Subject: Transforming building-block car for the micro:bit

Hello,

We sell construction kits to families and school clubs under our own brand, and have them made under contract. For next autumn we want a building-block robot car for the micro:bit, for children from eight. On command it should change under its own power from a low car into a standing robot with a head and arms, and back, in under 5 s each way. Children can pose the arms by hand. We expect 20,000 kits a year.

It has to join our existing bricks: rods 9.9 mm square, holes at 10 mm pitch, 7.3 mm across with 8 mm counterbores 0.9 mm deep, cross axles 7.1 mm over 2.2 mm ribs, and module 1 gears. A child builds it without tools; only the powered units arrive assembled. The micro:bit (51.6 x 42 mm, 40 edge contacts at 1.27 mm) must stay removable, with its lights visible and its buttons in reach.

As a car, leads included and arms folded forward, it must fit our 250 x 180 x 180 mm classroom tray. Standing, it should be at least 180 mm tall. Keep it under 700 g. It runs indoors on tables and hard floors, at 0.2 m/s or more, and climbs a 5 degree ramp as a car. It must hold either pose with the power off. Children lean on toys, so allow for a 50 N push from above.

We need 3 hours of driving per charge, from a 3.7 V supply like the rest of our range, charged over USB-C from a 5 V, 0.5 A computer port. The standing robot should sense obstacles ahead. We also want a coloured lamp and at least one free sensor port.

It must pass EN 71-1 and EN 62115. Our target is a factory cost of €45, with micro:bit and cells.

Regards,
Product management, construction toys

The designer's answer:

**What the brief asks of the machine**

1. **Load cases.** I plan for 570 g, or 5.6 N.
   - On the 5 degree ramp the car needs 5.6 × sin 5° = 0.49 N. With 0.3 N for rolling, that is about 0.021 N m at a 27 mm wheel radius.
   - The 50 N push may land over one wheel. With half the car's weight, that wheel then carries 50 + 5.6 / 2 = 53 N.
   - The hardest duty is raising the body. I estimate 0.22 N m at the lift shaft, still to be tested.

**Getting from car to robot**

2. **A linkage raises the control box and turns it upright.** The box becomes the chest and carries the head at its rear end. The simpler layout hinges the box on the top row of chassis holes, 40 mm above the front axle. The head reaches 95 mm beyond the hinge, so that robot stands 27 + 40 + 95 = 162 mm tall and misses 180. With 50 mm side links the hinge rises to about 90 mm, and the robot stands about 210 mm tall.

3. **The rear wheels ride up with the lift.** Two 80 mm arms turn through 84.5 degrees about a shaft 70 mm behind the front axle. Upper links keep the rear brackets nearly level. The upper links measure 82.5 mm between pivots, 2.5 mm off the grid, so that side link and box stay short of their dead centre. A lobe on each link supports the box there, in case play in the pins lets it sag.

4. **Two rollers take over when the rear wheels leave the floor.** They are 25 mm across and stand 101 mm behind the front axle. I estimate the upright centre of mass at 37 mm behind that axle, well between the supports. The centre of mass is furthest back as the lift starts, by estimate still 29 mm ahead of the rollers. As a car, the rollers clear the floor by 2.7 mm.

**Two motors, one gearmotor**

5. **The cost target decides this.** Driving and lifting use the same gearmotor, so one set of moulds serves both. It holds a bought size 130 brushed motor and three planetary stages: (1 + 35/13)³ = 50.3:1. There is no encoder. The case has sockets on the 10 mm grid, so it is also a structural brick.

6. **Wheel drive.** A 20-tooth pinion turns a 40-tooth gear at 30 mm centres, 101:1 in all. With 68% efficiency the axle gets 1.4 mN m × 101 × 0.68 = 0.096 N m, against 0.021 needed. At 85 rpm the car runs at 0.24 m/s.

7. **Lift drive.** The wheel drive's gear pair would give only 0.096 N m, too little for the lift. A single-start worm on a 40-tooth wheel gives 2,013:1. At 9.4% efficiency that is 0.26 N m rated and 0.53 at the current limit. The worm's lead angle is atan(1/20) = 2.9 degrees, so it locks whenever friction exceeds 0.05. No brake or holding current is needed.

8. **Worm forces stay in the frame.** At the limit, 0.53 N m on a 20 mm radius makes 27 N of thrust. Two gear cheeks tie lift shaft and worm cage together, and pegs carry the load in shear. A 50 N push on the box can load the locked worm harder; that force must be worked out through the linkage.

9. **Ends of travel.** In the car the lift arms rest on collars on the roller axle. Upright, they lie against the upper links. A comparator reports motor current above 0.95 A, and the program stops the motor. Two limit switches and their wiring would add cost. The locked worm would keep a child's finger caught between the closing links, even with the power off, and a child's own program may not turn it back. So the worm axle's free rear end carries a second 20-tooth pinion, 22 mm across, as a knob that turns the lift back by hand. Each turn moves the lift arms 360 / 40 = 9 degrees; how hard it turns against the gearmotor is to be tested.

**Power in the chest**

10. **Two 18650 cells in parallel.** Driving takes 0.76 A, the lamp 0.04 A and the 3 V supply at most 0.3 A, together 1.1 A. One 2.6 Ah cell lasts 2.4 h and fails; two last 4.7 h. In series they would break the 3.7 V requirement. Each cell has its own fuse and protection. Charging at 0.25 A each would take the full current of a 0.5 A port, so the charging circuit is set to 0.2 A each, 0.4 A together.

11. **The box is 69.9 × 90 × 40 mm.** Cells lie under a deck, the carrier board above it and the micro:bit on top, lights up. Two tongues in the cover press its buttons. The cell lid has two captive screws, because toy cells must need a tool. Of five ports, three are used.

**Pieces a child can push together**

12. **Injection moulding for every plastic piece.** At 20,000 kits, 44 pegs and pins per kit make 880,000 a year, which pays for moulds. Rods part at mid-thickness with 1 degree of draft each way, so a hole has its 7.3 mm at the waist and looks alike from both sides.

13. **Materials follow the contact.**
    - ABS: rods, frames, shells and hubs, for stiffness and a firm press fit.
    - Acetal: pegs, pins, axles and large gears, which spring or slide dry.
    - PA6: worm, pinion and planets, so that unlike plastics mesh.
    - TPE: tyres. PC: lamp diffuser and charge lens.
    - Phosphor bronze, stamped in a progressive die and nickel plated: cell contacts.

14. **Fits.** A fixed peg is 7.34 mm in a 7.3 mm hole; a turning pin is 7.15 mm. A cross hole grips one pair of ribs by 0.07 mm and clears the other by 0.06 mm, so the hub springs oval and goes on by hand.

15. **Axles.** A wheel's 53 N acts 18.7 mm outside the frame's middle. On a cross-section modulus of 18.8 mm³ that is 53 MPa. Acetal yields at about 65 MPa, so a brief push should not break the axle; whether it leaves a bend is to be tested.

**Leads that follow the lift**

Three 3.4 mm leads run from keyed plugs to the two motors and the head. Three thin wires run to the lamp. They hang in loops, and clips on the side links guide those to motors and lamp. Crimp rings behind the walls take a pull.

**Made and assembled before packing**

- Gearmotor: ring gear, output, planets and carriers into the case; then motor with cradle and pinion; then the snap cap.
- Control box: inserts, contacts, board, top, base, cells, lid.
- Lamp and head: board between two snapped shells.

**Built by the child**

1. Lift motor, worm cage, cheeks, worm wheel, shaft, rollers, arms and knob, as one group.
2. Right frame, wheel drive, lift group, front axle and gear, left frame.
3. Stop pins, uprights and lamp.
4. Control box with micro:bit and head, rear brackets, side links and clips.
5. Rear axle, wheels, arms, plugs.

For service, the cell lid is reached with the robot upright.

**Check against the brief**

- Tray 250 × 180 × 180 mm: met, about 225 × 156 × 155 with the leads as routed.
- Standing height 180 mm: met, about 210.
- Arms posed by hand: provided, on friction pegs over 282 degrees; their hold is to be tested.
- Mass under 700 g: met on the 570 g estimate; to be weighed.
- Change in 5 s: 84.5° at 25°/s takes 3.4 s; to be tested, since rated torque exceeds my estimate by only 18%.
- Speed 0.2 m/s: met, 0.24.
- Ramp of 5 degrees: met on torque; tyre grip to be tested.
- Pose held without power: to be tested on a run-in worm.
- Push of 50 N: to be tested in both poses, for the linkage above all; the front axle sees 53 MPa by calculation.
- Running 3 h: met, 4.7 h by calculation.
- 3.7 V supply: met.
- USB-C charging from a 0.5 A port: met by calculation. The cells take 2 × 0.2 = 0.4 A, which leaves 0.1 A for the charging circuit; at 0.25 A each they would leave it nothing. To be tested.
- Bricks and micro:bit: met on interface sizes. The micro:bit slides out rearward once its snapped cover is off. The micro:bit's lights, which must shine through 1.2 mm of white ABS, and tool-free building by a child: to be tested.
- Obstacle sensing when standing, and lamp: provided; range to be tested.
- Free port: met, two.
- EN 71-1 and EN 62115: to be tested. The closing links can still pinch a finger; their gaps and force must be settled before release.
- €45: not costed; a priced parts list has to come first. The shared gearmotor, current sensing and brushed motors serve it.

**Trade-offs I accept**

- The one-piece driven axle has no steering or differential.
- As a car, the head looks upward and senses nothing ahead.
- Charging takes over 13 h (2.6 Ah / 0.2 A).
- Rollers 2.7 mm off the floor will catch on rugs and sills.
- The upright chassis leans back 3.7 degrees.
- Cross axles have slight rotational play.

design.py (build123d, millimetres) builds the pieces and their assembly, and ends with product, the parts list, where each made piece names the folder of its shop programs. Its other words: bodies: what moves as one, the first standing still; joins: how the copies of a body hold; joints: a tree, each at 0 in the pose drawn; stops: copies that meet at the end of a range; loops: pins that close a linkage; couples: gears, screws, belts and cables; rolls: how it runs on the floor; cables: drawn only; order: each copy with the way it comes from, and how far; show: about six seconds of the product at work; along: threaded on before the wire is fixed; yearly: how many are made in a year; spec: the ratings, loads, sizes and flows of such a product; drives: what moves each axis. Part 1 of 3:

FILE: design.py
"""Transforming building-block robot car for the micro:bit."""
import functools
import math

from build123d import *


# ---- Building system
GRID = 10
BEAM = 9.9  # section of every rod
HALF = BEAM / 2
DRAFT, FULL_DRAFT = 0.7, 1
SHUT_OFF = 4  # lean of a notch, along which the halves of a mould close on each other
HOLE = 7.3  # peg hole, at its waist
MOUTH, MOUTH_DEPTH = 8, 0.9  # counterbore
PEG, PIN = HOLE + 0.04, HOLE - 0.15  # a peg sits snug, a pin turns
FRICTION_PAD = HOLE + 0.46  # over the two springy pads at each end of a plain peg
PEG_BORE, PEG_COLLAR, BEAD = 5.1, MOUTH - 0.14, MOUTH - 0.08
ARM_PIN_BORE = 4.7
SLIT, SLIT_WIDE, SLIT_DEPTH = 1.2, 2, 8.4  # at the tip, further in, and how far in
STUB = 4.15  # short end of a peg
STUD = 4.5  # end stud of a rod
AXLE, RIB = HOLE - 0.2, 2.2  # cross axle: over the ribs, one rib
GRIP, RIB_PLAY = 0.07, 0.06  # interference of axles in cross holes, over one pair of ribs; play at the other pair and at all flanks
STUD_D, STUD_RIBS = HOLE + 0.05, HOLE + 0.2  # a stud at its tip, and over its ribs
DETENT = 0.18  # height of the two beads with which a hub, collar, pinion or worm clicks onto its axle
LAND = 4  # straight part of a cross hole
WALL = 1.6
BARB, CATCH, SNAP_PLAY = 0.5, 2.4, 0.15  # snap: how deep it catches, how far below the seam, and its play
WINDOW = (4.4, 1.5)  # the window under a shell's catch
LOOP_W, LOOP_T, LOOP_GAP, LOOP_FREE, CATCH_W = 4.8, 1, 1, 5.1, 2.3  # snap loop: its section, its gap to the wall, its free length above the seam; the catch

# ---- Chassis: x across, y rearward, z up, from the middle of the front axle
SIDES = (1, -1)  # the robot's left, its right
RAIL_X, LINK_X, FRAME_X, OUTER_X = 20, 30, 40, 50  # middle planes of the four layers of rods
FRAME_HOLES = 5
TOP = 40  # the frame's top row of holes
PINION_Y, CAGE_Y, LIFT_Y, POST_Y = 30, 50, 70, 80
WORM_Z = 30
MOTOR_END = -35  # where each gearmotor's end sockets lie, along its own axis
LAMP_Y = -10
UPRIGHT, UPRIGHT_TIP, UPRIGHT_DROP = 60, 20, 30  # long leg, short leg, the short leg's angle below level
UPRIGHT_BAR = 9.4
CHEEK_X, CHEEK_PEG, CHEEK_RIM, CHEEK_BACK = 10, (30, WORM_Z), 1.4, 19  # gear cheek: its middle plane, its front peg, its rim, its edge under the worm
THRUST_Y = 2 * LIFT_Y - CAGE_Y  # the cross beam that takes the worm's thrust
KNOB_Y = THRUST_Y + 2 * GRID  # a pinion on the worm axle's free end, which turns the lift by hand

# ---- Linkage, as (y, z)
LIFT, LIFT_RANGE = 4, 84.5  # the lift arms' angle in the car, and how far they rise from there, until they lie against the upper links
LIFT_ARM, SIDE_LINK = 80, 50
KNEE = 2.5  # off the grid, so that side link and box stay short of their dead centre
BOX_REST = (30, 9.8)  # from the upper link's pivot; the box leans on this lobe, so that the pins' play can't let it through dead centre
UPPER_LINK = LIFT_ARM + KNEE
LIFT_PIVOT, UPPER_PIVOT, SIDE_PIVOT = (LIFT_Y, 0), (60, TOP), (30, TOP)
BRACKET_TIP, BRACKET_AXLE = (30, 20), (30, -60)  # from the bracket's box pin
BRACKET_HUB = (20 + KNEE, -20 + KNEE)  # takes the upper link
BOX_PIN = (50, -10)  # the bracket's pin, from the box's pivot
STOP_PIN, STOP_HEAD = (40, WORM_Z), (9.7, 6)  # the side link's tail meets this head one degree past upright
ARM, ARM_BEND, HAND_WIDTH = 40, 35, 6.4
SHOULDER_RANGE = [-216, 66]  # either way, the hand meets the rear tyre

# ---- Wheels and gears
TYRE_R, TYRE_CROWN, TYRE_RING, TYRE_BORE, TYRE_WIDTH, LUGS = 27, 23.2, 21.5, 20, 20, 20
TYRE_WINDOW = (2.8, 4.4)  # round the tyre, across it
HUB_D, HUB_WIDTH, HUB_WEB, FINS = 28.6, 27, 9, 5
HUB_X = FRAME_X + GRID / 2 + 0.2
COLLAR_D = 10.4
ROLLER_D, ROLLER_W, ROLLER_ARM = 25, 6.8, 30  # the rollers stand this far behind the lift shaft, 29 behind the centre of mass; in the car they are 2.7 off the floor
ROLLER_X, REST_X = 18.5, 27  # middle planes of a roller, and of the collar that keeps it on and that the lift arm rests on
FRONT_TURN, REAR_TURN = 147, 130
WHEEL_AXLE, LIFT_SHAFT, WORM_AXLE, PINION_AXLE, ROLLER_AXLE = 150, 90, 96, 26, 64
LARGE_TEETH, SMALL_TEETH = 40, 20  # module 1
WORM_D, WORM_LENGTH, WORM_LEAD, WORM_BORE, WORM_HUB, WORM_STEP = 20, 29.8, math.pi, 13.6, 9.8, 0.4

# ---- Gearmotor, along its axis from the end sockets
CASE_D, CASE_FLATS, CASE_SEAM, CASE_LENGTH = 28, 29.9, 14, 60
CASE_SOCKETS, CASE_FOOT = (25, 45), 19.9
CASE_BORE, CASE_KEY, CASE_FLOOR = 24.6, 21.6, 53.5
CAP_FACE, CAP_HOOK, CAP_BORE, LEAD_HOLE = 7, 16.6, 22.6, (-7.3, -7.3)
CAP_ARM_W, CAP_ARM_TAPER = 5.1, 3  # the arm of a cap's hook, at its root
MOTOR_D, MOTOR_FLATS, MOTOR_LENGTH, MOTOR_FACE, MOTOR_SHAFT = 20.1, 15.1, 25, 37, 9.4  # brushed motor, size 130 (FA-130 outline)
MOTOR_BOSS, MOTOR_REAR_BOSS = (6.15, 1.7), (10, 2.3)  # across, high
SUN, PLANET, RING, FINE, FINE_ANGLE = 13, 11, 35, 0.5, 25  # teeth, module, pressure angle
STAGES, STAGE, FIRST_STAGE, PLANET_WIDTH, PLATE = 3, 4.9, 38.85, 3.1, 1.4
ORBIT = FINE * (SUN + PLANET) / 2
STAGE_RATIO = 1 + RING / SUN
RING_LENGTH, OUTPUT_D, SOCKET_FLOOR = 14.6, 11, 53.8
CRADLE_EAR = 2.8
CAP_SOCKETS = [(GRID, 0), (0, GRID), (-GRID, 0), (0, -GRID)]
PLATE_D, PLATE_Z = 16.4, PLANET_WIDTH + 0.1
THRUST_D, FACE_WIDTH = 3.4, PLANET_WIDTH - 0.4  # a planet or sun runs against its carrier with a small hub, clear of the gate's mark
TOOTH_LEAD = 0.3  # chamfer on the ends of teeth that slide into mesh
LAST_STAGE = FIRST_STAGE + (STAGES - 1) * STAGE

# ---- Control box: x across, y rearward, z up, from its pivot
BOX_W, BOX_FRONT, BOX_REAR, BOX_R = 69.9, -25, 65, 5
BOX_FLOOR, BOX_LOW, BOX_SEAM, BOX_SILL, BOX_ROOF = -15, -5, 5, 11.3, 25
COVER_FRONT, COVER_FOOT = 21, 29  # the cover's slanted edge
DECK, RAIL_IN = 6.6, 26
UPPER_HOLES, LOWER_HOLES, NECK_HOLES = (-10, 10, 30, 50), range(-10, 51, GRID), (-20, 20)
SIDE_HOOKS, END_HOOK, COVER_HOOK = (-18, 38, 58), 27.5, 48
TAB_X, TAB_W, TAB_FOOT = -10, 6.4, 0  # the top's tab in the body's rear wall
REVEAL = (0.8, 0.6)  # groove between body and base, round the front corners: deep, high
PORTS = [(-22.5, -1), (-7.5, -1), (7.5, -1), (22.5, -1), (-22.5, -15.5)]  # A, B, C, D, I2C
PORT_D, HEADER_AT, BUTTON_AT, BUTTON_D = 8, (0, -14.5), (22.5, -15.5), 7.6
HEADER_PITCH, PORT_PITCH = 2.54, 2
USB_AT, LENS_AT, LENS_D = (-6, 8.4), (6, 8.4), 3.4  # (y, z) on the left wall
TONGUE_AT, TONGUE_D = (20.4, 41.5), 9
FOLD_T, FOLD_GAP, FOLD_DEPTH = 1.15, 1, 4.8  # the fold on which a tongue swings
USB_SKIN, USB_RECESS = 1, 0.5  # the wall under the charging socket, and how far the socket lies behind the outside
BOARD_Z, BOARD_T, BOARD_FRONT, BOARD_STEP, BOARD_REAR, BOARD_W, BOARD_REAR_W = 10, 1.6, -22.8, 27, 53, 63.6, 54
BOARD_TOP = BOARD_Z + BOARD_T
BOARD_SCREWS = [(s * 23, y) for y in (10, 46) for s in SIDES]
BASE_SCREWS = [(s * 29.6, y) for y in (-19.6, 59.6) for s in SIDES]
BOARD_PINS, BOARD_PIN_D = [(-29, 5), (23, 33)], 2.2  # they lead the board onto the contacts' tails
LID_SCREWS = [(s * 21.5, -14) for s in SIDES]
BASE_SEAT, LID_SEAT, PILOT, BOSS = -6.6, -11.4, 1.85, 4.8
LID_SCREW, LID_THREAD, LID_NECK, LID_LIP = 10, 3.5, 1.4, 1.7  # captive screw M2: its length, its thread's, its neck; the lid's hole, which keeps the thread behind it
INSERT_D, INSERT_L = 3, 4
CELL_D, CELL_CAN, CELL_BUTTON = 18.4, 65, 1.5  # 18650 cell to IEC 61960, with a button top; the bay takes cans to 65.8, and 66 to 67 overall
CELL_LENGTH = CELL_CAN + CELL_BUTTON
CELL_X, CELL_Y, CELL_Z = 9.4, 15, -4.2
BEAD_D, BEAD_AT = 2.4, (0, 41)  # the thermistor's bead lies between the two cells, on both
BEAD_Z = CELL_Z + math.sqrt((CELL_D / 2 + BEAD_D / 2) ** 2 - CELL_X ** 2)
BAY = 18.8  # half width
CONTACT_T, CONTACT_R, CONTACT_W, CONTACT_TIP, CONTACT_TURN = 0.3, 0.6, 6, 2, 30
CONTACT_FOOT, CONTACT_WIDE, CONTACT_TOP, CONTACT_TAIL = -12, 2.3, 5.1, 12.6  # the hairpin's lower end and its width there; shoulder; tail
CONTACT_GAP, CONTACT_PRESS = 3.1, 0.85  # from a contact's back to the cell, and how far the cell presses it in
CONTACT_Y = [CELL_Y - s * (CELL_LENGTH / 2 + CONTACT_GAP) for s in SIDES]  # the contacts' backs: minus, plus
CONTACTS = [(t * CELL_X, y, s) for y, s in zip(CONTACT_Y, SIDES) for t in SIDES]  # x, y, and the way that it faces
CELL_STOPS = (CONTACT_GAP - 0.9, CONTACT_GAP + CONTACT_PRESS + 0.6)  # ribs beside the contacts; those at plus let only a cell's button through
CARD_W, CARD_L, CARD_T, CARD_Y, CARD_Z = 51.6, 42, 1.6, 21, 16.8  # micro:bit, edge contacts at 1.27
CARD_ABOVE, CARD_BELOW = 4.55, 5.5  # its buttons and its battery socket, 11.65 overall
PLUG_D, PLUG_HEIGHT, PLUG_CATCH, LAMP_PLUG, LEAD_D, WIRE_D = 10.3, 18, 6.2, 16, 3.4, 1.4
INNER_X, CEILING, WELL_FOOT = BOX_W / 2 - WALL, BOX_ROOF - WALL, BOARD_TOP + 2.6
RECESS_FLOOR, RECESS_END, NOTCH_X, NOTCH_FLOOR = 20.7, 53, 11.6, 13.4
PLUG_ROOM = (12.6, 10.8)  # width and floor of the way for a USB Micro-B plug, overmould 10.6 x 8.5
LID_W, LID_REAR = 49.6, 54.8  # it comes out between the lift arms
LID_TONGUE = (24, 1.6, 2)  # wide, long, thick
TAIL_W, TAIL_NECK, TAIL_BARB = 2, 2.4, 3.1  # a contact's tail: in the board, in the deck, over its barbs
STOP_D, STOP_L = 5.2, 2  # crimp ring on a lead, behind the wall that the lead passes
TAIL_SLOT, BOARD_SCREW_D = (TAIL_W + 0.4, 0.6), 2.4

# ---- Latching push switch 7 x 7
SWITCH_W = 7  # body width, both ways
SWITCH_H = 7.2  # body height above the board
SWITCH_OUT = 12  # stem's top above the board when out
SWITCH_STEM = 3  # stem width, along the rows
SWITCH_STEM_Y = 3  # stem width, across the rows
SWITCH_TRAVEL = 2.5  # full travel
SWITCH_LOCK = 1.5
SWITCH_PIN = 2.54  # pin spacing in a row
SWITCH_ROW = 5  # distance between the two rows

# ---- Pin fields: pitch, columns, rows
PORT_PINS, HEADER_PINS = ((PORT_PITCH, PORT_PITCH), 3, 2), ((HEADER_PITCH, HEADER_PITCH), 8, 3)
SWITCH_PINS, EYE_PINS, BEAD_PINS = ((SWITCH_PIN, SWITCH_ROW), 3, 2), ((10, 0), 2, 1), ((0, HEADER_PITCH), 1, 2)

# ---- Lamp and head: z out of the face, from the seam
LAMP, HEAD = (29.9, 29.9), (49.9, 29.9)
LAMP_HOOK, HEAD_HOOK, SHELL, SMALL_BOARD_T = 8.3, 17.9, 10, 1.2
LIGHT_D, EYE_D, EYE_X, EYE_FACE, EYE_HEIGHT = 20, 16, 13, 15.4, 12
EYE_PIN, EYE_PIN_HOLE, EYE_HOLE, EYE_SPACER = 1, 1.4, 16.7, 2  # for the usual 40 kHz transducer: can 16 to 16.5, pins 1 at 10 +-0.3
LEAD_Z = -4  # where a lead enters
EYES = [(s * EYE_X, 0) for s in SIDES]
LAMP_BOARD, HEAD_BOARD = (26.2, 21.6), (46.2, 21.6)

CUT, KEEP = Mode.SUBTRACT, Mode.INTERSECT
UP = (Align.CENTER, Align.CENTER, Align.MIN)


# ======== Shared features
def lean(height, angle=DRAFT):
    return height * math.tan(math.radians(angle))


def polar(radius, angle):
    return radius * math.cos(math.radians(angle)), radius * math.sin(math.radians(angle))


def drafted(sketch, z0, z1, angle=DRAFT):
    """The sketch raised from z0 to z1, narrowing on the way."""
    start = Plane((0, 0, z0), z_dir=(0, 0, z1 - z0))
    solids = [Solid.extrude(Pos(0, 0, z0) * face, (0, 0, z1 - z0)) for face in sketch.faces()]
    if angle:
        solids = [s.draft([f for f in s.faces() if f.bounding_box().size.Z > abs(z1 - z0) / 2], start, angle) for s in solids]
    return Compound(solids)


def barrelled(sketch, height, middle=0):
    """The sketch raised both ways from a parting in its middle."""
    with BuildPart() as body:
        for s in SIDES:
            add(drafted(sketch, middle, middle + s * height / 2, FULL_DRAFT))
    return body.part


def turned(*points):
    """A solid of revolution about z, from (radius, z) points."""
    with BuildPart() as body:
        with BuildSketch(Plane.XZ):
            Polygon(*points, align=None)
        revolve(axis=Axis.Z)
    return body.part


def both_ends(*points):
    """The points, and their mirror image below z = 0."""
    return [*points, *[(r, -z) for r, z in points[::-1] if z]]


def slab(x0, x1, y0, y1, radius=0):
    with BuildSketch() as outline:
        with Locations(((x0 + x1) / 2, (y0 + y1) / 2)):
            RectangleRounded(abs(x1 - x0), abs(y1 - y0), radius) if radius else Rectangle(abs(x1 - x0), abs(y1 - y0))
    return outline.sketch


def discs(diameter, *centres):
    with BuildSketch() as outline:
        with Locations(*centres or [(0, 0)]):
            Circle(diameter / 2)
    return outline.sketch


def block(x0, x1, y0, y1, z0, z1):
    return drafted(slab(x0, x1, y0, y1), z0, z1, 0)


def across(points, width):
    """A (y, z) outline extruded along x, both ways."""
    with BuildPart() as body:
        with BuildSketch(Plane.YZ):
            Polygon(*points, align=None)
        extrude(amount=width / 2, both=True)
    return body.part


@functools.cache
def peg_hole():
    """The system's hole through a rod, with a counterbore at each end."""
    seat = HALF - MOUTH_DEPTH
    return turned(*both_ends((HOLE / 2, 0), (HOLE / 2 + lean(seat, FULL_DRAFT), seat), (MOUTH / 2 - 0.02, seat), (MOUTH / 2, HALF + 0.2), (0, HALF + 0.2)))


@functools.cache
def socket(depth, waist=STUD):
    """The system's hole from a face at z = 0 down, entered from one side; it has its nominal size at the depth waist."""
    r = HOLE / 2 + lean(waist - MOUTH_DEPTH, FULL_DRAFT)
    return turned((0, 0.2), (MOUTH / 2, 0.2), (MOUTH / 2 - 0.02, -MOUTH_DEPTH), (r, -MOUTH_DEPTH), (r - lean(depth - MOUTH_DEPTH, FULL_DRAFT), -depth), (0, -depth))


def stub(root, tip):
    """A solid stud that tapers like the hole; eight low ribs along it crush as it is pressed in."""
    r = [STUD_D / 2 + lean(STUD - z, FULL_DRAFT) for z in (root, tip)]
    with BuildPart() as body:
        with BuildSketch() as ribs:
            RegularPolygon(r[0] + (STUD_RIBS - STUD_D) / 2, 8)
        add(drafted(ribs.sketch, root, tip, FULL_DRAFT))
        add(turned((0, root), (r[0], root), (r[1], tip), (0, tip)))
        add(turned((0, root), (r[1] + 0.5, root), (r[1] + 0.5, tip - 1.2), (r[1] - 0.3, tip), (0, tip)), mode=KEEP)  # lead-in
    return body.part


@functools.cache
def stud():
    """A hollow stud that stands on z = 0."""
    with BuildPart() as body:
        add(stub(-0.3, STUD))
        add(drafted(discs(PEG_BORE), STUD, 0), mode=CUT)
    return body.part


def cross(span, rib, *turns):
    with BuildSketch() as outline:
        for turn in turns or (0, 90):
            Rectangle(span, rib, rotation=turn)
    return outline.sketch


def cross_slots(turns, flare=0):
    """A loose slot at each turn, and a tight one square to it. The hub springs oval on two ribs' tips, so that a child can push it on."""
    width = RIB + RIB_PLAY + flare
    return cross(AXLE + RIB_PLAY + flare, width, *turns) + cross(AXLE - GRIP + flare, width, *[turn + 90 for turn in turns])


@functools.cache
def cross_hole(length=BEAM, turns=(0,)):
    """Takes a cross axle; it grips with a straight land in its middle."""
    with BuildPart() as hole:
        add(drafted(cross_slots(turns), -LAND / 2, LAND / 2, 0))
        for s in SIDES:
            add(drafted(cross_slots(turns, 2 * lean((length - LAND) / 2)), s * length / 2, s * LAND / 2))
        with Locations((0, 0, length / 2), Location((0, 0, -length / 2), (180, 0, 0))):
            add(turned((0, 0), (2.4, 0), (1.4, -0.6), (0, -0.6)))  # lead-in
    return hole.part


@functools.cache
def detent():
    """Two beads in the middle of a cross hole, which click into the axle's groove"""
    with BuildPart() as beads:
        add(turned(*both_ends((AXLE / 2 - DETENT, 0.1), (AXLE / 2 + 0.3, 1.1))))
        add(block(-RIB, RIB, -HALF, HALF, -HALF, HALF), mode=KEEP)
    return beads.part


@functools.cache
def web_pockets():
    """The four small pockets between two holes of a rod."""
    with BuildSketch() as pair:
        for s in SIDES:
            Polygon((0, s * 2), (s * 1.75, s * 3.9), (-s * 1.75, s * 3.9), align=None)
    return Compound([solid for s in SIDES for solid in drafted(pair.sketch, s * HALF, s * (HALF - 2.8), FULL_DRAFT).solids()])


def row(count, first=0):
    return [(first + k * GRID, 0) for k in range(count)]


def teeth(count, module=1, angle=20, tip=1, root=1.25, thin=0.1, turn=0):
    """Outline of an involute gear with a tooth on +x; tip and root in modules, thin is its share of the backlash."""
    pitch = module * count / 2
    base, outer, inner = pitch * math.cos(math.radians(angle)), pitch + tip * module, pitch - root * module

    def half(r):
        involute = [math.tan(a) - a for a in (math.radians(angle), math.acos(min(base / r, 1)))]
        return math.degrees((math.pi * module / 2 - thin) / (2 * pitch) + involute[0] - involute[1])

    flank = [max(base, inner), pitch, outer]
    step, edges = 360 / count, []
    for k in range(count):
        a = turn + k * step
        for s in SIDES:
            edges.append(Edge.make_three_point_arc(*[polar(r, a + s * half(r)) for r in flank]))
            if base > inner:
                edges.append(Edge.make_line(polar(inner, a + s * half(base)), polar(base, a + s * half(base))))
        edges.append(Edge.make_line(polar(outer, a - half(outer)), polar(outer, a + half(outer))))
        edges.append(Edge.make_line(polar(inner, a + half(inner)), polar(inner, a + step - half(inner))))
    return Sketch([Face(Wire(edges))])


def loop_eye():
    return block(-CATCH_W / 2 - SNAP_PLAY, CATCH_W / 2 + SNAP_PLAY, -LOOP_GAP - LOOP_T - 0.4, WALL + 1, -CATCH, 0)


def snap_loop(rise, web=0):
    """A springy loop that hangs past a shell's rim, clear of the wall. The wall's inner face is y = 0 and the rim z = 0; a web ties its upper part to the wall."""
    tip = -CATCH - 1.2
    grow = lean(rise - tip, 0.5)
    with BuildPart() as loop:
        add(drafted(slab(-LOOP_W / 2 - grow, LOOP_W / 2 + grow, -LOOP_GAP - LOOP_T - grow, grow - LOOP_GAP), rise, tip, 0.5))
        add(loop_eye(), mode=CUT)
        if web:
            add(drafted(slab(-web / 2 - grow, web / 2 + grow, -LOOP_GAP - 0.5, 0.6), rise, LOOP_FREE, 0.5))
    return loop.part


def snap_catch(depth):
    """The rib on the other shell's wall, placed like the loop. The loop rides over its ramp, and drops in where the window cuts it."""
    y = -LOOP_GAP - BARB
    with BuildPart() as catch:
        add(across([(0.4, -0.15), (0.2 - LOOP_GAP, -0.15), (y, -1.6), (y - lean(depth), -depth), (0.4, -depth)], CATCH_W + 1))
        add(drafted(slab(-CATCH_W / 2 - lean(depth - CATCH), CATCH_W / 2 + lean(depth - CATCH), -3, 1), -depth, 0), mode=KEEP)
    return catch.part


def cover_hook(rise, width):
    """A stiff hook under the cover's rim, placed like a loop. The cover's sides spring, and are squeezed to let it go."""
    tip = -CATCH - 1.3
    side = [(0.4, rise), (0.4, 0), (-0.1, 0), (-0.1, -CATCH), (BARB, -CATCH), (BARB, -CATCH - 0.3), (-0.3, tip), (-1.4, tip), (-1.4 - lean(rise - tip), rise)]
    with BuildPart() as arm:
        add(across(side, width + 2))
        top = width / 2 + lean(rise - tip)
        add(drafted(slab(-top, top, -3, 3), rise, tip), mode=KEEP)
    return arm.part


def hook_window():
    """The window through wall and catch, placed like the loop."""
    return block(-WINDOW[0] / 2, WINDOW[0] / 2, -LOOP_GAP - BARB - 0.2, 3, SNAP_PLAY - CATCH - WINDOW[1], SNAP_PLAY - CATCH)


def facing(x, y, z, outward):
    """A place on a wall whose outside looks toward the given angle from +x."""
    return Location((x, y, z), (0, 0, outward - 90))


# ======== Rods and frames: holes along z, the first at the origin
def plain_rod(holes, round_ends, keyed=False):
    length = holes[-1][0]
    with BuildPart() as rod:
        with BuildSketch() as outline:
            with Locations((length / 2, 0)):
                SlotCenterToCenter(length, BEAM) if round_ends else RectangleRounded(length + BEAM, BEAM, 0.5)
        add(barrelled(outline.sketch, BEAM))
        with Locations(*holes[keyed:]):
            add(peg_hole(), mode=CUT)
        if keyed:
            add(cross_hole(), mode=CUT)
        with Locations(*[((a[0] + b[0]) / 2, 0) for a, b in zip(holes, holes[1:])]):
            add(web_pockets(), mode=CUT)
    return rod.part


def make_short_rod():
    return plain_rod(row(3), True)


def make_long_rod():
    return plain_rod(row(7), True)


def make_cross_beam():
    return plain_rod(row(5), False)  # its middle hole bears the worm's axle


def make_lift_arm():
    return plain_rod(row(LIFT_ARM // GRID + 1), False, keyed=True)  # the cross hole takes the lift's torque


def make_upper_link():
    """It turns on its second hole and its last but one."""
    x, y = GRID + BOX_REST[0], BOX_REST[1]
    with BuildPart() as link:
        add(plain_rod(row(9) + row(2, GRID + UPPER_LINK), False))
        with BuildSketch() as lobe:
            add(discs(BEAM, (x, y)))
            add(slab(x - HALF, x + HALF, HALF - 0.5, y))
        add(barrelled(lobe.sketch, BEAM))
        with Locations((x, y)):
            add(peg_hole(), mode=CUT)
    return link.part


def end_socket(end):
    return Location((-end, 0, 0), (0, -90, 0)) * socket(STUD)


def cross_rod(count, upright, level, with_stud=True, with_socket=False):
    """A square rod about its middle, with holes along z and along y."""
    end = (count * GRID - GRID + BEAM) / 2
    with BuildPart() as rod:
        add(barrelled(slab(-end, end, -HALF, HALF, 0.4), BEAM))
        if with_stud:
            with Locations(Location((end, 0, 0), (0, 90, 0))):
                add(stud())
        with Locations(*[(x, 0) for x in upright], *[Location((x, 0, 0), (90, 0, 0)) for x in level]):
            add(peg_hole(), mode=CUT)
        if with_socket:
            add(end_socket(end), mode=CUT)
    return rod.part


def make_cross_rod():
    return cross_rod(3, (-GRID, GRID), (0,), with_socket=True)


def make_long_cross_rod():
    return cross_rod(5, (-2 * GRID, 0, 2 * GRID), (-GRID, GRID))


def make_neck_beam():
    return cross_rod(5, (-2 * GRID, 0, 2 * GRID), (-GRID, GRID), with_stud=False)


def make_converter():
    return cross_rod(2, (-GRID / 2, GRID / 2), ())


def frame_sockets():
    return [Location((TOP + HALF, y, 0), (0, 90, 0)) * socket(STUD) for y in (0, TOP)]


def make_frame():
    edge = [(k * GRID, 0) for k in range(FRAME_HOLES - 1)]
    sides = [Location((TOP / 2, TOP / 2), 90 * k) * Pos(-TOP / 2, -TOP / 2) for k in range(4)]
    with BuildPart() as frame:
        with BuildSketch() as outline:
            add(slab(-HALF, TOP + HALF, -HALF, TOP + HALF, 0.5))
            add(slab(HALF, TOP - HALF, HALF, TOP - HALF, 0.5), mode=CUT)
        add(barrelled(outline.sketch, BEAM))
        with Locations(*[side * Pos(at) for side in sides for at in edge]):
            add(peg_hole(), mode=CUT)
            with Locations((GRID / 2, 0)):
                add(web_pockets(), mode=CUT)
        add(frame_sockets(), mode=CUT)
    return frame.part


def upright_outline(width, side):
    """The two legs of an upright; the short one points toward side."""
    tip = polar(UPRIGHT_TIP, -UPRIGHT_DROP)
    with BuildSketch() as outline:
        with BuildLine():
            Polyline((0, 0), (0, UPRIGHT), (side * tip[0], UPRIGHT + tip[1]))
            offset(amount=width / 2)
        make_face()
        crook = outline.vertices().sort_by_distance((side * width / 2, UPRIGHT - width * 0.87))[0]
        fillet(crook, 3 + (UPRIGHT_BAR - width) / 2)
    return outline.sketch


def upright_holes(side):
    tip = polar(UPRIGHT_TIP, -UPRIGHT_DROP)
    return [(0, 0), (0, UPRIGHT), (side * tip[0], UPRIGHT + tip[1])]


def upright(side):
    """Its rounded front looks toward +z."""
    nose = HALF - 0.7
    with BuildPart() as bar:
        add(drafted(upright_outline(UPRIGHT_BAR, side), 0, nose, FULL_DRAFT))
        fillet(bar.faces().sort_by(Axis.Z)[-1].edges(), nose - 0.3)
        add(drafted(upright_outline(UPRIGHT_BAR, side), 0, -HALF, FULL_DRAFT))
        with BuildPart(mode=CUT) as groove:  # cored from behind
            add(drafted(upright_outline(UPRIGHT_BAR - 3.2, side), -HALF, nose - 2, 1))
            fillet(groove.faces().sort_by(Axis.Z)[-1].edges(), 2)
        add(barrelled(discs(BEAM + 0.1, *upright_holes(side)), BEAM))
        with Locations(*upright_holes(side)):
            add(peg_hole(), mode=CUT)
        with Locations(Location((side * HALF, WORM_Z, 0), (0, side * 90, 0))):  # side stud
            add(stud())
            add(turned((0, -0.1), (MOUTH / 2 - 0.1, -0.1), (MOUTH / 2 - 0.1, -1.8), (0, -1.8)))
    return bar.part


def make_left_upright():
    return upright(-1)


def make_right_upright():
    return upright(1)


def make_rear_bracket():
    column = [(0, -k * GRID) for k in range(5)]
    corners = [column[0], column[-1], BRACKET_AXLE, BRACKET_TIP]
    with BuildPart() as bracket:
        with BuildSketch() as outline:
            Polygon(*corners, align=None)
            offset(amount=HALF)
        add(barrelled(outline.sketch, BEAM))
        with BuildSketch() as pockets:
            Polygon(*corners, align=None)
            offset(amount=HALF - 1.1)
            add(slab(-GRID, HALF, column[-1][1], 0), mode=CUT)
            add(discs(BEAM, *corners, BRACKET_HUB), mode=CUT)
            for end in (BRACKET_TIP, BRACKET_AXLE):  # ribs
                add(rib(end, BRACKET_HUB, 1.2), mode=CUT)
            add(rib((BRACKET_TIP[0] + HALF, BRACKET_HUB[1]), (0, BRACKET_HUB[1]), 1.2), mode=CUT)
        rooms = Sketch([f for f in pockets.faces() if f.area > 20])
        for s in SIDES:
            add(drafted(blunted(rooms), s * HALF, s * WALL / 2), mode=CUT)
        with Locations(*column, BRACKET_TIP, BRACKET_AXLE, BRACKET_HUB):
            add(peg_hole(), mode=CUT)
        with Locations(*[Location((0, y - GRID / 2), 90) for _, y in column[:-1]]):
            add(web_pockets(), mode=CUT)
    return bracket.part


def heel_bore():
    """It runs from the tip of a cheek's stud out through the heel."""
    return Location((THRUST_Y + GRID - HALF - STUD, WORM_Z, 0), (0, 90, 0)) * peg_bore(16, PEG_BORE - 0.2)


def make_gear_cheek():
    """One on each side of the worm wheel, in the chassis' y and z. Lift shaft and front peg hold it in shear; its heel stands behind the worm's cage, and its foot carries the rollers."""
    (y, z), (foot_y, foot_z) = CHEEK_PEG, ROLLER_AT
    heel, top = THRUST_Y + GRID - HALF, WORM_Z + HALF
    holes = [CHEEK_PEG, LIFT_PIVOT, ROLLER_AT]
    with BuildPart() as cheek:
        with BuildSketch() as outline:
            Polygon((y - HALF, z), (y - HALF, z - 8), (y + 16, 11.5), (LIFT_Y - 3, -6), (foot_y + HALF, foot_z - 6.5), (foot_y + HALF + 1, foot_z + 6), (heel + 5, top),
                    (heel, top), (heel, CHEEK_BACK), (CAGE_Y, CHEEK_BACK), (y + HALF, z - 4), (y + HALF, z), align=None)
            fillet([v for v in outline.vertices() if v.Y < z - 1], 4)
            add(discs(BEAM, CHEEK_PEG))
        add(barrelled(outline.sketch, BEAM))
        with BuildSketch() as pockets:
            add(outline.sketch)
            offset(amount=-CHEEK_RIM)
            add(discs(BEAM + 0.4, *holes), mode=CUT)
            add(slab(heel - GRID, heel + GRID, WORM_Z - PEG_BORE / 2 - CHEEK_RIM, top), mode=CUT)  # round the stud's bore
            for end in ((LIFT_Y, CHEEK_BACK), (heel + 8, CHEEK_BACK + 6)):  # ribs
                add(rib(LIFT_PIVOT, end, 1.2), mode=CUT)
        rooms = Sketch([f for f in pockets.faces() if f.area > 5])
        for s in SIDES:
            add(drafted(blunted(rooms), s * HALF, s * WALL / 2), mode=CUT)
        with Locations(CHEEK_PEG, LIFT_PIVOT):
            add(peg_hole(), mode=CUT)
        with Locations(ROLLER_AT):
            add(cross_hole(), mode=CUT)
        with Locations(Location((heel, WORM_Z, 0), (0, -90, 0))):
            add(stub(-0.3, STUD))
        add(heel_bore(), mode=CUT)
    return cheek.part


def rib(a, b, width):
    with BuildSketch() as strip:
        with Locations(((a[0] + b[0]) / 2, (a[1] + b[1]) / 2)):
            Rectangle(math.dist(a, b), width, rotation=heading(a, b))
    return strip.sketch


def blunted(sketch, radius=0.6):
    """The sketch with its sharp corners rounded, as mould steel wants them."""
    return Sketch([Face(f.outer_wire().offset_2d(-radius).offset_2d(radius)) for f in sketch.faces()])


def heading(a, b):
    return math.degrees(math.atan2(b[1] - a[1], b[0] - a[0]))


def make_arm_beam():
    """The elbow is at the origin, the upper arm along +x; the forearm ends in a gear that serves as the hand."""
    forearm = Rot(0, 0, 180 + ARM_BEND)
    hand = polar(ARM, 180 + ARM_BEND)
    with BuildPart() as beam:
        with Locations(Location(hand, ARM_BEND)):
            add(drafted(teeth(SMALL_TEETH, turn=9), -HAND_WIDTH / 2, HAND_WIDTH / 2, 0))
            for s in SIDES:
                add(drafted(discs(14.8), s * HAND_WIDTH / 2, s * 1.1), mode=CUT)
        with BuildSketch() as outline:
            with BuildLine():
                Polyline((ARM, 0), (0, 0), hand)
                offset(amount=HALF)
            make_face()
        add(barrelled(outline.sketch, BEAM))
        with Locations(*row(5), *[forearm * Pos(at) for at in row(3, GRID)]):
            add(peg_hole(), mode=CUT)
        with Locations(*row(4, GRID / 2), *[forearm * Pos(at) for at in row(4, GRID / 2)]):
            add(web_pockets(), mode=CUT)
        with Locations(Location(hand, ARM_BEND)):
            add(cross_hole(BEAM, (0, 45)), mode=CUT)
            for s in SIDES:
                add(drafted(discs(MOUTH), s * HALF, s * (HALF - MOUTH_DEPTH), 0), mode=CUT)
    return beam.part


def make_cable_clip():
    jaw = [(HALF - 0.4, 0), (6.2, 8.6), (3.8, 13.6), (1.2, 13.6), (1.2, 12), (2.8, 12), (4.4, 8.5), (3.4, 3)]
    with BuildPart() as clip:
        with BuildSketch() as jaws:
            for s in SIDES:
                Polygon(*[(s * x, y) for x, y in jaw][::s], align=None)
        add(barrelled(jaws.sketch, 5.6, HALF))
        add(barrelled(discs(BEAM), BEAM, HALF))
        add(peg_end(PEG, 1), rotation=(180, 0, 0))
        with Locations((0, 0, BEAM)):
            add(socket(BEAM - WALL), mode=CUT)
    return clip.part


# ======== Pegs, pins and axles, along z
def peg_bore(length, bore=PEG_BORE):
    return turned((0, 0), (bore / 2, 0), (bore / 2 + lean(length), length), (0, length))


def peg_end(diameter, rods, bore=PEG_BORE, pad=None):
    """One end of a peg, from its collar up: a ribbed stub, or a shank through the rods whose two slit halves spring out behind the last.

    Its beads lead in and let go on ramps. They stand out only the way that the halves spring.
    """
    r, length = diameter / 2, rods * GRID - 0.1 if rods else STUB
    with BuildPart() as end:
        if rods:
            seat, root = length - 0.8, length - SLIT_DEPTH
            shank = [(r, seat - 2.4), (pad / 2, seat - 1.2), (pad / 2, seat + 0.1)] if pad else [(r, seat - 0.05)]
            add(turned((0, MOUTH_DEPTH), (r, MOUTH_DEPTH), *shank, (BEAD / 2 + 0.1, seat + 0.3), (HOLE / 2 - 0.1, length), (0, length)))
            with BuildSketch() as lobes:
                SlotOverall(BEAD, HOLE)
            extrude(amount=length, mode=KEEP)
            with BuildSketch(Plane.XZ) as slit:
                side = [(SLIT / 2, length), (SLIT / 2, length - 1.2), (SLIT_WIDE / 2, length - 2.2), (SLIT_WIDE / 2, root + 0.6), (SLIT_WIDE / 2 - 0.6, root)]
                Polygon(*side[::-1], *[(-x, z) for x, z in side], align=None)
            extrude(amount=HALF, both=True, mode=CUT)
        else:
            add(stub(MOUTH_DEPTH, STUB))
        add(drafted(discs(PEG_COLLAR), 0, MOUTH_DEPTH, 0))
        add(peg_bore(length, bore), mode=CUT)
    return end.part


def peg(diameter, above, below, pad=None):
    with BuildPart() as body:
        add(peg_end(diameter, above, pad=pad))
        add(peg_end(diameter, below, pad=pad), rotation=(180, 0, 0))
    return body.part


def make_peg():
    return peg(PEG, 1, 1, FRICTION_PAD)


def make_long_peg():
    return peg(PEG, 2, 1)


def make_short_peg():
    return peg(PEG, 1, 0)


def make_stub_peg():
    return peg(PEG, 0, 0)


def make_joint_pin():
    return peg(PIN, 1, 1)


def make_arm_pin():
    """Its closed head lies at z = 0."""
    with BuildPart() as pin:
        add(peg_end(PEG, 3, ARM_PIN_BORE))
        add(drafted(discs(PEG_BORE), 0, 2.4, 0))
        add(block(-1.7, 1.7, -HALF, -0.3, 0, 1.2), mode=CUT)  # nail notch
    return pin.part


def make_stop_pin():
    """It pegs frame, long rod and converter together; its head, below z = 0, keeps the pins' play from letting the upright box sink forward."""
    with BuildPart() as pin:
        add(peg_end(PEG, 3, ARM_PIN_BORE))
        add(drafted(discs(STOP_HEAD[0]), 0, -STOP_HEAD[1], 0))
        chamfer(pin.faces().sort_by(Axis.Z)[0].edges(), 0.5)
        add(peg_bore(STOP_HEAD[1], ARM_PIN_BORE), rotation=(180, 0, 0), mode=CUT)
    return pin.part


def axle(length, *grooves):
    with BuildPart() as bar:
        with BuildSketch():
            add(cross(AXLE, RIB))
            Circle(AXLE / 2, mode=KEEP)
        extrude(amount=length)
        add(turned((0, 0), (AXLE / 2 - 0.6, 0), (AXLE / 2 + 0.6, 1.2), (AXLE / 2 + 0.6, length - 1.2), (AXLE / 2 - 0.6, length), (0, length)), mode=KEEP)
        with Locations(*[(0, 0, z) for z in grooves]):
            add(turned(*both_ends((AXLE / 2 - DETENT - 0.04, 0.15), (AXLE / 2 + 0.1, 0.9))), mode=CUT)
    return bar.part


def make_wheel_axle():
    return axle(WHEEL_AXLE, *[WHEEL_AXLE / 2 + s * (HUB_X + HUB_WEB) for s in SIDES])


def make_lift_shaft():
    return axle(LIFT_SHAFT, *[LIFT_SHAFT / 2 + s * RAIL_X for s in SIDES])


def make_roller_axle():
    return axle(ROLLER_AXLE, *[ROLLER_AXLE / 2 + s * REST_X for s in SIDES])


def make_worm_axle():
    return axle(WORM_AXLE, LIFT_Y - OUTPUT_AT, KNOB_Y - OUTPUT_AT)


def make_pinion_axle():
    return axle(PINION_AXLE, LINK_X - OUTPUT_AT)


# ======== Gears and wheels, about z
def bevelled_blank(count, turn=0):
    """Teeth that are bevelled on both sides, so that the gear also meshes at a right angle."""
    r, side = count / 2, HALF - 0.15
    with BuildPart() as blank:
        add(drafted(teeth(count, turn=turn), -side, side, 0))
        add(turned(*both_ends((r + 1.5, 1), (r - 2, side), (0, side))), mode=KEEP)
    return blank.part


def make_large_gear():
    with BuildPart() as gear:
        add(bevelled_blank(LARGE_TEETH))
        with BuildSketch() as windows:
            Circle(15.6)
            Circle(5.3, mode=CUT)
            add(cross(34, 1.4, 0, 45, 90, 135), mode=CUT)
        for s in SIDES:
            add(drafted(blunted(windows.sketch, 2), s * HALF, 0), mode=CUT)
        add(cross_hole(BEAM - 0.3), mode=CUT)
    return gear.part


def make_pinion():
    with BuildPart() as gear:
        add(bevelled_blank(SMALL_TEETH, 180 / SMALL_TEETH))
        for s in SIDES:
            add(drafted(discs(13.8) - discs(10), s * HALF, s * 1.1), mode=CUT)
        add(cross_hole(BEAM - 0.3), mode=CUT)
        add(detent())
    return gear.part


def make_worm():
    """Single start, right hand, module 1; a groove crosses +x at z = 0."""
    r, end, slope = WORM_D / 2, WORM_LENGTH / 2, math.tan(math.radians(20))
    gap = WORM_LEAD / 4 + 0.08
    with BuildPart() as groove:
        with BuildLine() as path:
            Helix(WORM_LEAD, WORM_LEAD, r)
        with BuildSketch(Plane.XZ):
            Polygon(*both_ends((r + 1.3, gap + 1.3 * slope), (r - 1.25, gap - 1.25 * slope)), align=None)
        sweep(path=path.line, is_frenet=True)
    with BuildPart() as worm:
        add(turned(*both_ends((r + 1, end - 3), (r - 1.5, end - 1.5), (r - 1.5, end - WORM_STEP), (6, end - WORM_STEP), (6, end), (0, end))), rotation=(0, 0, 40))
        for k in range(-5, 5):
            with Locations((0, 0, k * WORM_LEAD)):
                add(groove.part, mode=CUT, clean=False)
        for s in SIDES:  # cored from both ends, round a slim hub that takes the thrust
            add(drafted(discs(WORM_BORE) - discs(WORM_HUB), s * end, s * 1.1), mode=CUT, clean=False)
            add(drafted(discs(MOUTH - 0.2), s * end, s * HALF), mode=CUT, clean=False)
        add(cross_hole(), mode=CUT, clean=False)
        add(detent(), clean=False)
    return worm.part


def make_collar():
    with BuildPart() as collar:
        add(barrelled(discs(COLLAR_D), BEAM))
        add(cross_hole(), mode=CUT)
        add(detent())
    return collar.part


def make_roller():
    """It turns freely on the roller axle and carries the chassis when the rear wheels rise"""
    r, bore, side = ROLLER_D / 2, HOLE / 2, ROLLER_W / 2
    with BuildPart() as roller:
        add(turned((r, 0), *both_ends((r - 0.15, side - 0.4), (r - 1.7, side - 0.4), (r - 1.9, 0.9), (5.6, 0.9), (5.4, side), (bore + 0.35, side), (bore + 0.05, side - 0.3), (bore, 0))))
    return roller.part


def make_hub():
    """The drum's inner end is at z = 0."""
    r, middle, inside = HUB_D / 2, HUB_WIDTH / 2, HUB_D / 2 - 1.4
    with BuildPart() as fin:
        with BuildSketch(Plane.XZ) as side:
            add(slab(r - 0.8, TYRE_BORE, 0.8, HUB_WIDTH - 0.8))
            fillet(side.vertices().group_by(Axis.X)[-1], 5)
            add(slab(r, TYRE_BORE + 0.6, middle - 1.7, middle + 1.7))  # its lug snaps into a window of the tyre
        extrude(amount=1, both=True)
        add(barrelled(slab(0, TYRE_R, -0.75, 0.75), HUB_WIDTH, middle), mode=KEEP)
    with BuildPart() as spoke:
        with BuildSketch(Plane.XZ):
            Polygon((4.6, HUB_WEB), (inside, HUB_WEB), (inside, HUB_WIDTH), (11, HUB_WIDTH), (4.6, HUB_WEB + 3), align=None)
        extrude(amount=2, both=True)
        add(drafted(slab(0, r, -1.6, 1.6), HUB_WEB, HUB_WIDTH), mode=KEEP)
        add(drafted(slab(10.8, r - 0.7, -3.3, 3.3), HUB_WEB, HUB_WIDTH + 0.4))  # pad
    with BuildPart() as hub:
        add(barrelled(discs(HUB_D), HUB_WIDTH, middle))
        add(drafted(discs(2 * inside), 0, HUB_WEB - 0.9), mode=CUT)
        add(drafted(discs(2 * inside), HUB_WIDTH, HUB_WEB + 0.9), mode=CUT)
        add(barrelled(discs(10.6), BEAM, HUB_WEB))
        with PolarLocations(0, FINS):
            add(fin.part)
            add(spoke.part)
        with Locations((0, 0, HUB_WEB)):
            add(cross_hole(), mode=CUT)
            add(detent())
    return hub.part


def crowned(middle, *side):
    """A ring about z whose outside is an arc through the radius middle; side runs from the arc's upper end round to z = 0."""
    points = both_ends(*side)
    with BuildPart() as ring:
        with BuildSketch(Plane.XZ):
            with BuildLine():
                Polyline(*points)
                ThreePointArc(points[-1], (middle, 0), points[0])
            make_face()
        revolve(axis=Axis.Z)
    return ring.part


def make_tyre():
    side = TYRE_WIDTH / 2
    with BuildPart() as lug:
        with BuildSketch() as section:
            Polygon(*both_ends((17.4, 0.7), (TYRE_RING, 1.6), (TYRE_R + 0.2, 0.8))[::-1], align=None)
        add(barrelled(section.sketch, TYRE_WIDTH))
        add(crowned(TYRE_R, (TYRE_R - 0.7, 7), (TYRE_RING - 0.2, side - 0.1), (TYRE_BORE + 0.3, side - 0.1), (17, 7.5)), rotation=(0, 0, 180), mode=KEEP)
    with BuildPart() as tyre:
        add(crowned(TYRE_CROWN, (TYRE_RING, side), (TYRE_BORE + lean(side), side), (TYRE_BORE, 0)))
        with PolarLocations(0, LUGS, 180 / LUGS):
            add(lug.part)
        with PolarLocations(TYRE_BORE + 2, LUGS):
            Box(5, *TYRE_WINDOW, mode=CUT)
    return tyre.part


# ======== Gearmotor, along z; its foot points to -y
def case_outline():
    with BuildSketch() as outline:
        Circle(CASE_D / 2)
        add(cross(CASE_FLATS, GRID))
    return outline.sketch


def keyed(grow=0):
    """The case's bore, whose four flats keep ring gear and cradle from turning."""
    with BuildSketch() as outline:
        Circle(CASE_BORE / 2 + grow)
        Rectangle(CASE_KEY + 2 * grow, CASE_KEY + 2 * grow, mode=KEEP)
    return outline.sketch


def bore_at(z):
    return lean(CASE_FLOOR - z)


def case_bore():
    return drafted(keyed(bore_at(CASE_SEAM)), CASE_SEAM, CASE_FLOOR)


def foot_socket():
    return Location((0, -CASE_FOOT, CASE_SOCKETS[0]), (90, 0, 0)) * socket(9)


def case_side_holes(s):
    """Two sockets, and the window in the foot."""
    sockets = [Location((s * CASE_FLATS / 2, 0, z), (0, s * 90, 0)) * socket(STUD) for z in CASE_SOCKETS]
    return [*sockets, block(s, s * (HALF + 1), 1.3 - CASE_FOOT, -CASE_FLATS / 2, CASE_SOCKETS[0] - 2.8, CASE_SOCKETS[0] + 2.8)]


def make_gearmotor_case():
    flat = CASE_FLATS / 2
    with BuildPart() as case:
        add(drafted(discs(CASE_D), CASE_SEAM, CASE_LENGTH - 0.1, 0))
        with Locations(Rot(-90, 0, 0)):  # four flat bands, drafted from the parting y = 0
            ends = (-CASE_SEAM, 0.1 - CASE_LENGTH)
            add(barrelled(slab(-flat, flat, *ends), GRID))
            add(barrelled(slab(-GRID / 2 - 0.1, GRID / 2 + 0.1, *ends), CASE_FLATS))
        with PolarLocations(0, 4, 45):  # ribs over the gears
            add(drafted(Sketch([Face(Wire.make_polygon([(13, -2.4), (15.3, 0), (13, 2.4)]))]), 42, CASE_LENGTH - 1.5, 0))
        with Locations(Location((0, -flat + 1, CASE_SOCKETS[0]), (90, 0, 0))):
            add(drafted(discs(BEAM + 0.1), 0, CASE_FOOT - flat + 1))
        add(case_bore(), mode=CUT)
        add(drafted(discs(OUTPUT_D + 0.4), CASE_LENGTH, CASE_FLOOR), mode=CUT)  # output bearing
        add(drafted(discs(CASE_BORE) - discs(OUTPUT_D + 3.4), CASE_LENGTH, CASE_FLOOR + WALL), mode=CUT)
        with Locations(Location((0, flat, CASE_SOCKETS[0]), (-90, 0, 0))):
            add(socket(STUD), mode=CUT)
        add(foot_socket(), mode=CUT)
        for s in SIDES:
            add(case_side_holes(s), mode=CUT)
        add(drafted(slab(-2.4, 2.4, -flat, flat), CAP_HOOK - SNAP_PLAY, CAP_HOOK + 1.9, 0), mode=CUT)  # for the cap's hooks
    return case.part


CAP_ARM = CASE_KEY / 2 + bore_at(CAP_HOOK) - 0.1  # the back of a hook's arm


def cap_pockets():
    """Room in the wall round both hooks, and for the lead's stop."""
    floor = CAP_FACE + WALL
    return [*[drafted(slab(-3.3, 3.3, s * 9, s * (CAP_ARM + 1.1)), CASE_SEAM, floor) for s in SIDES], drafted(discs(STOP_D + 0.4, LEAD_HOLE), CASE_SEAM, floor)]


def cap_core_holes():
    """They open the floor of a socket under each hook's barb."""
    floor = CAP_FACE + WALL
    with BuildPart() as hole:
        add(drafted(slab(-CAP_ARM_W / 2 - 0.05, CAP_ARM_W / 2 + 0.05, 0, CAP_ARM + 1.15), CAP_FACE - 1, floor, 0.5))
        add(drafted(slab(-CAP_ARM_W / 2, CAP_ARM_W / 2, 0, CAP_ARM + 1.1), floor, CAP_HOOK, CAP_ARM_TAPER))
        add(drafted(slab(-HALF, HALF, CAP_ARM - 0.1, CASE_D), CAP_FACE - 1, CAP_HOOK, 0.5), mode=KEEP)
    return [Rot(0, 0, turn) * hole.part for turn in (0, 180)]

def make_gearmotor_cap():
    floor, barb = CAP_FACE + WALL, CAP_ARM + 0.1 + BARB
    with BuildPart() as arm:  # it stands free on the floor, and snaps into the case
        add(across([(CAP_ARM - 1.15, floor), (CAP_ARM, floor), (CAP_ARM, CAP_HOOK), (barb, CAP_HOOK), (barb, CAP_HOOK + 0.4), (CAP_ARM - 0.2, CAP_HOOK + 1.7), (CAP_ARM - 1, CAP_HOOK + 1.7)], 6))
        add(drafted(slab(-CAP_ARM_W / 2, CAP_ARM_W / 2, 0, CASE_D), floor, CAP_HOOK + 2, CAP_ARM_TAPER), mode=KEEP)
    with BuildPart() as cap:
        add(drafted(case_outline(), CASE_SEAM, CAP_FACE))
        add(turned((0, CAP_FACE), (12.4, CAP_FACE), (16.5, CAP_FACE + 3.4), (16.5, CASE_SEAM), (0, CASE_SEAM)), mode=KEEP)
        add(drafted(discs(BEAM, *CAP_SOCKETS), CAP_FACE + 3, 0.05))
        with BuildSketch() as lips:  # three of them locate the cap; the lead has the fourth corner
            add(keyed(bore_at(CASE_SEAM) - 0.1))
            add(cross(CASE_FLATS, 12.6), mode=CUT)
            add(slab(-CASE_D, 0, -CASE_D, 0), mode=CUT)
        add(drafted(lips.sketch, CASE_SEAM, CASE_SEAM + 1.5))
        add(drafted(discs(CAP_BORE), CASE_SEAM + 1.5, floor, FULL_DRAFT), mode=CUT)
        add(drafted((discs(STOP_D + 2.2, LEAD_HOLE) + rib((0, 0), LEAD_HOLE, 5)) & discs(CAP_BORE + 1), floor, floor + 1.8))
        add(cap_pockets(), mode=CUT)
        add(drafted(discs(MOTOR_REAR_BOSS[0] + 2.4), floor, MOTOR_FACE - MOTOR_LENGTH))  # bears on the motor's back, round its boss
        add(drafted(discs(MOTOR_REAR_BOSS[0] + 0.25), MOTOR_FACE - MOTOR_LENGTH, floor), mode=CUT)
        with PolarLocations(0, 2):
            add(arm.part)
        with Locations(*[Location((x, y, 0.05), (180, 0, 0)) for x, y in CAP_SOCKETS]):
            add(socket(6.5), mode=CUT)
        add(cap_core_holes(), mode=CUT)
        add(drafted(discs(LEAD_D + 0.4, LEAD_HOLE), 0, floor), mode=CUT)
    return cap.part


def motor_seat():
    y = MOTOR_FLATS / 2 + 0.08
    return drafted(slab(-CASE_D / 2, CASE_D / 2, -y, y), -CRADLE_EAR, 0)


def make_motor_cradle():
    """Its origin is the middle of the motor's face."""
    with BuildPart() as cradle:
        add(drafted(keyed(bore_at(MOTOR_FACE) - 0.1), -CRADLE_EAR, 1.7))
        add(motor_seat(), mode=CUT)
        Cylinder(MOTOR_BOSS[0] / 2 + 0.05, 6, mode=CUT)
    return cradle.part


def fine_teeth(count):
    return teeth(count, FINE, FINE_ANGLE, 0.85, 1.15, 0.05)


def pointed_teeth(count, z0, z1, both=False):
    """A fine gear from z0 to z1. Its teeth are chamfered at z1, or at both ends, so that they find their gaps."""
    root, tip = FINE * count / 2 - 1.3 * FINE, FINE * count / 2 + 0.9 * FINE
    start = [(root, z0), (tip, z0 + TOOTH_LEAD)] if both else [(tip, z0)]
    with BuildPart() as gear:
        add(drafted(fine_teeth(count), z0, z1, 0))
        add(turned((0, z0), *start, (tip, z1 - TOOTH_LEAD), (root, z1), (0, z1)), mode=KEEP)
    return gear.part


def make_ring_gear():
    spaces = teeth(RING, FINE, FINE_ANGLE, 1.15, 0.8, -0.05 - 2 * lean(RING_LENGTH / 2))
    with BuildPart() as ring:
        add(barrelled(keyed(-0.02), RING_LENGTH))
        for s in SIDES:
            add(drafted(spaces, s * RING_LENGTH / 2, 0, 0.5), mode=CUT)
    return ring.part


def make_planet():
    with BuildPart() as planet:
        add(pointed_teeth(PLANET, 0, FACE_WIDTH, both=True))
        add(drafted(discs(THRUST_D), FACE_WIDTH, PLANET_WIDTH))
        Cylinder(1.1, 3 * PLANET_WIDTH, mode=CUT)
        chamfer(planet.edges().filter_by(GeomType.CIRCLE).filter_by(lambda e: e.radius < 1.15 and e.is_closed).sort_by(Axis.Z)[-1], 0.2)
    return planet.part


def make_sun_pinion():
    with BuildPart() as sun:
        add(pointed_teeth(SUN, 0, FACE_WIDTH))
        add(drafted(discs(THRUST_D), FACE_WIDTH, PLANET_WIDTH))
        Cylinder(0.96, 3 * PLANET_WIDTH, mode=CUT)  # pressed on the knurl of the 2 mm shaft
        chamfer(sun.edges().filter_by(GeomType.CIRCLE).filter_by(lambda e: e.radius < 1).sort_by(Axis.Z)[0], 0.3)
    return sun.part


def carrier_plate():
    """Three pins stand on z = 0, under a plate that the ring's tooth tips guide."""
    with BuildPart() as plate:
        add(drafted(discs(PLATE_D), PLATE_Z, PLATE_Z + PLATE, 0))
        with PolarLocations(ORBIT, 3):
            add(turned((0, 0.1), (0.75, 0.1), (1, 0.4), (1, PLATE_Z), (0, PLATE_Z)))
    return plate.part


def make_planet_carrier():
    with BuildPart() as carrier:
        add(carrier_plate())
        add(pointed_teeth(SUN, PLATE_Z + PLATE, STAGE + PLANET_WIDTH))
        Cylinder(1.1, 4 * STAGE, mode=CUT)
    return carrier.part


def make_output_carrier():
    end, floor = CASE_LENGTH - 0.1 - LAST_STAGE, SOCKET_FLOOR - LAST_STAGE
    blind_hole = cross_hole(2 * (end - floor)) & block(-HALF, HALF, -HALF, HALF, 0, GRID)
    with BuildPart() as carrier:
        add(carrier_plate())
        add(drafted(discs(OUTPUT_D), PLATE_Z + PLATE, end))
        with Locations((0, 0, floor)):
            add(blind_hole, mode=CUT)
    return carrier.part


def make_motor():
    with BuildPart() as motor:
        for z0, z1, less in ((0, 5 - MOTOR_LENGTH, 0), (5 - MOTOR_LENGTH, -MOTOR_LENGTH, 1)):  # can, end cap
            with BuildSketch() as outline:
                Circle((MOTOR_D - less) / 2)
                Rectangle(MOTOR_D + 1, MOTOR_FLATS - less, mode=KEEP)
            add(drafted(outline.sketch, z0, z1, 0))
        fillet(motor.faces().sort_by(Axis.Z)[-1].edges(), 0.9)
        add(drafted(discs(MOTOR_BOSS[0]), 0, MOTOR_BOSS[1], 0))
        add(drafted(discs(MOTOR_REAR_BOSS[0]), -MOTOR_LENGTH, -MOTOR_LENGTH - MOTOR_REAR_BOSS[1], 0))
        Cylinder(1.02, 5.2, mode=CUT)
        for s in SIDES:  # terminals
            add(block(s * 6.4, s * 6.8, -1, 1, -MOTOR_LENGTH - 3, -MOTOR_LENGTH))
    return motor.part


def make_motor_shaft():
    return turned((0, -2.5), (1, -2.5), (1, MOTOR_SHAFT - 0.2), (0.8, MOTOR_SHAFT), (0, MOTOR_SHAFT))


# ======== Control box
def box_outline(inset=0):
    return slab(inset - BOX_W / 2, BOX_W / 2 - inset, BOX_FRONT + inset, BOX_REAR - inset, max(BOX_R - inset, 1))


def cover_zone(shift=0):
    """All that lies behind and above the cover's seam."""
    slope = (COVER_FOOT - COVER_FRONT) / (BOX_ROOF - BOX_SILL)
    sill = BOX_SILL + min(shift, 0)
    return across([(COVER_FRONT - 5 * slope + shift, BOX_ROOF + 5), (COVER_FOOT + shift, sill), (BOX_REAR + 30, sill), (BOX_REAR + 30, BOX_ROOF + 5)], BOX_W + 40)


@functools.cache
def box_hood():
    """The white hood, which the seam parts into top and cover."""
    with BuildPart() as hood:
        add(drafted(box_outline(), BOX_SEAM, BOX_ROOF))
        fillet(hood.faces().sort_by(Axis.Z)[-1].edges(), 0.6)
        add(drafted(box_outline(WALL), BOX_SEAM, BOX_ROOF - WALL), mode=CUT)
    return hood.part


TOP_HOOKS = [facing(s * INNER_X, y, BOX_SEAM, 90 - 90 * s) for s in SIDES for y in SIDE_HOOKS]
TOP_HOOKS += [facing(s * END_HOOK, y, BOX_SEAM, outside) for y, outside in ((BOX_FRONT + WALL, -90), (BOX_REAR - WALL, 90)) for s in SIDES]
COVER_HOOKS = [facing(s * (INNER_X - 0.8), COVER_HOOK, BOX_SILL, 90 - 90 * s) for s in SIDES]


def header_window(grow=0):
    x, y = 4 * HEADER_PITCH + 0.3 + grow, 4.5 + grow
    return slab(HEADER_AT[0] - x, HEADER_AT[0] + x, HEADER_AT[1] - y, HEADER_AT[1] + y)


def make_box_top():
    with BuildPart() as top:
        add(box_hood())
        for place in TOP_HOOKS:
            with Locations(place):
                add(snap_loop(CEILING - BOX_SEAM + 0.3, 1.2) if place.position.Y < COVER_FRONT else snap_loop(BOX_SILL - BOX_SEAM, LOOP_W))
        for s in SIDES:  # ledges for the cover's hooks
            add(block(s * (INNER_X - 0.8), s * (INNER_X + 0.3), COVER_HOOK - 4.6, COVER_HOOK + 4.6, BOX_SILL - CATCH + SNAP_PLAY, BOX_SILL))
            for t in SIDES:  # stops before and behind each hook
                add(drafted(slab(s * (INNER_X - 2.2), s * INNER_X, COVER_HOOK + t * 3.2, COVER_HOOK + t * 4.6), BOX_SILL - CATCH + SNAP_PLAY, BOX_SILL))
        add(drafted(slab(TAB_X - TAB_W / 2, TAB_X + TAB_W / 2, BOX_REAR - WALL, BOX_REAR), BOX_SEAM, TAB_FOOT))
        add(cover_zone(), mode=CUT)
        add(plug_room(), mode=CUT)
        add(drafted(discs(PORT_D + 2.6, *PORTS), CEILING, WELL_FOOT))
        add(drafted(header_window(1.2), CEILING, CEILING - 4))
        add(drafted(discs(BUTTON_D + 4, BUTTON_AT), CEILING, CEILING - 0.6))
        with Locations(*PORTS):
            add(drafted(discs(PORT_D + 0.1), BOX_ROOF, CEILING), mode=CUT)
            add(drafted(port_key(), CEILING, WELL_FOOT), mode=CUT)
        add(drafted(header_window(), BOX_ROOF, CEILING - 4), mode=CUT)
        for k in range(-3, 4):  # comb between the header's columns
            x, y = HEADER_AT[0] + k * HEADER_PITCH, HEADER_AT[1] + 4.5
            add(drafted(slab(x - 0.6, x + 0.6, y - 0.7, y + 0.4), CEILING - 4, BOX_ROOF))
        add(drafted(discs(BUTTON_D + 2.2, BUTTON_AT), BOX_ROOF, BOX_ROOF - 0.8), mode=CUT)
        add(drafted(discs(BUTTON_D + 0.5, BUTTON_AT), BOX_ROOF, CEILING - 1), mode=CUT)
        add(charge_holes(), mode=CUT)
        add(usb_channel(), mode=CUT)
    return top.part


def plug_room():
    """The way through the rear wall to the micro:bit's USB socket."""
    half = PLUG_ROOM[0] / 2 + lean(NOTCH_FLOOR - PLUG_ROOM[1], SHUT_OFF)
    return drafted(slab(-half, half, BOX_REAR - 4, BOX_REAR + 5), NOTCH_FLOOR, PLUG_ROOM[1], SHUT_OFF)
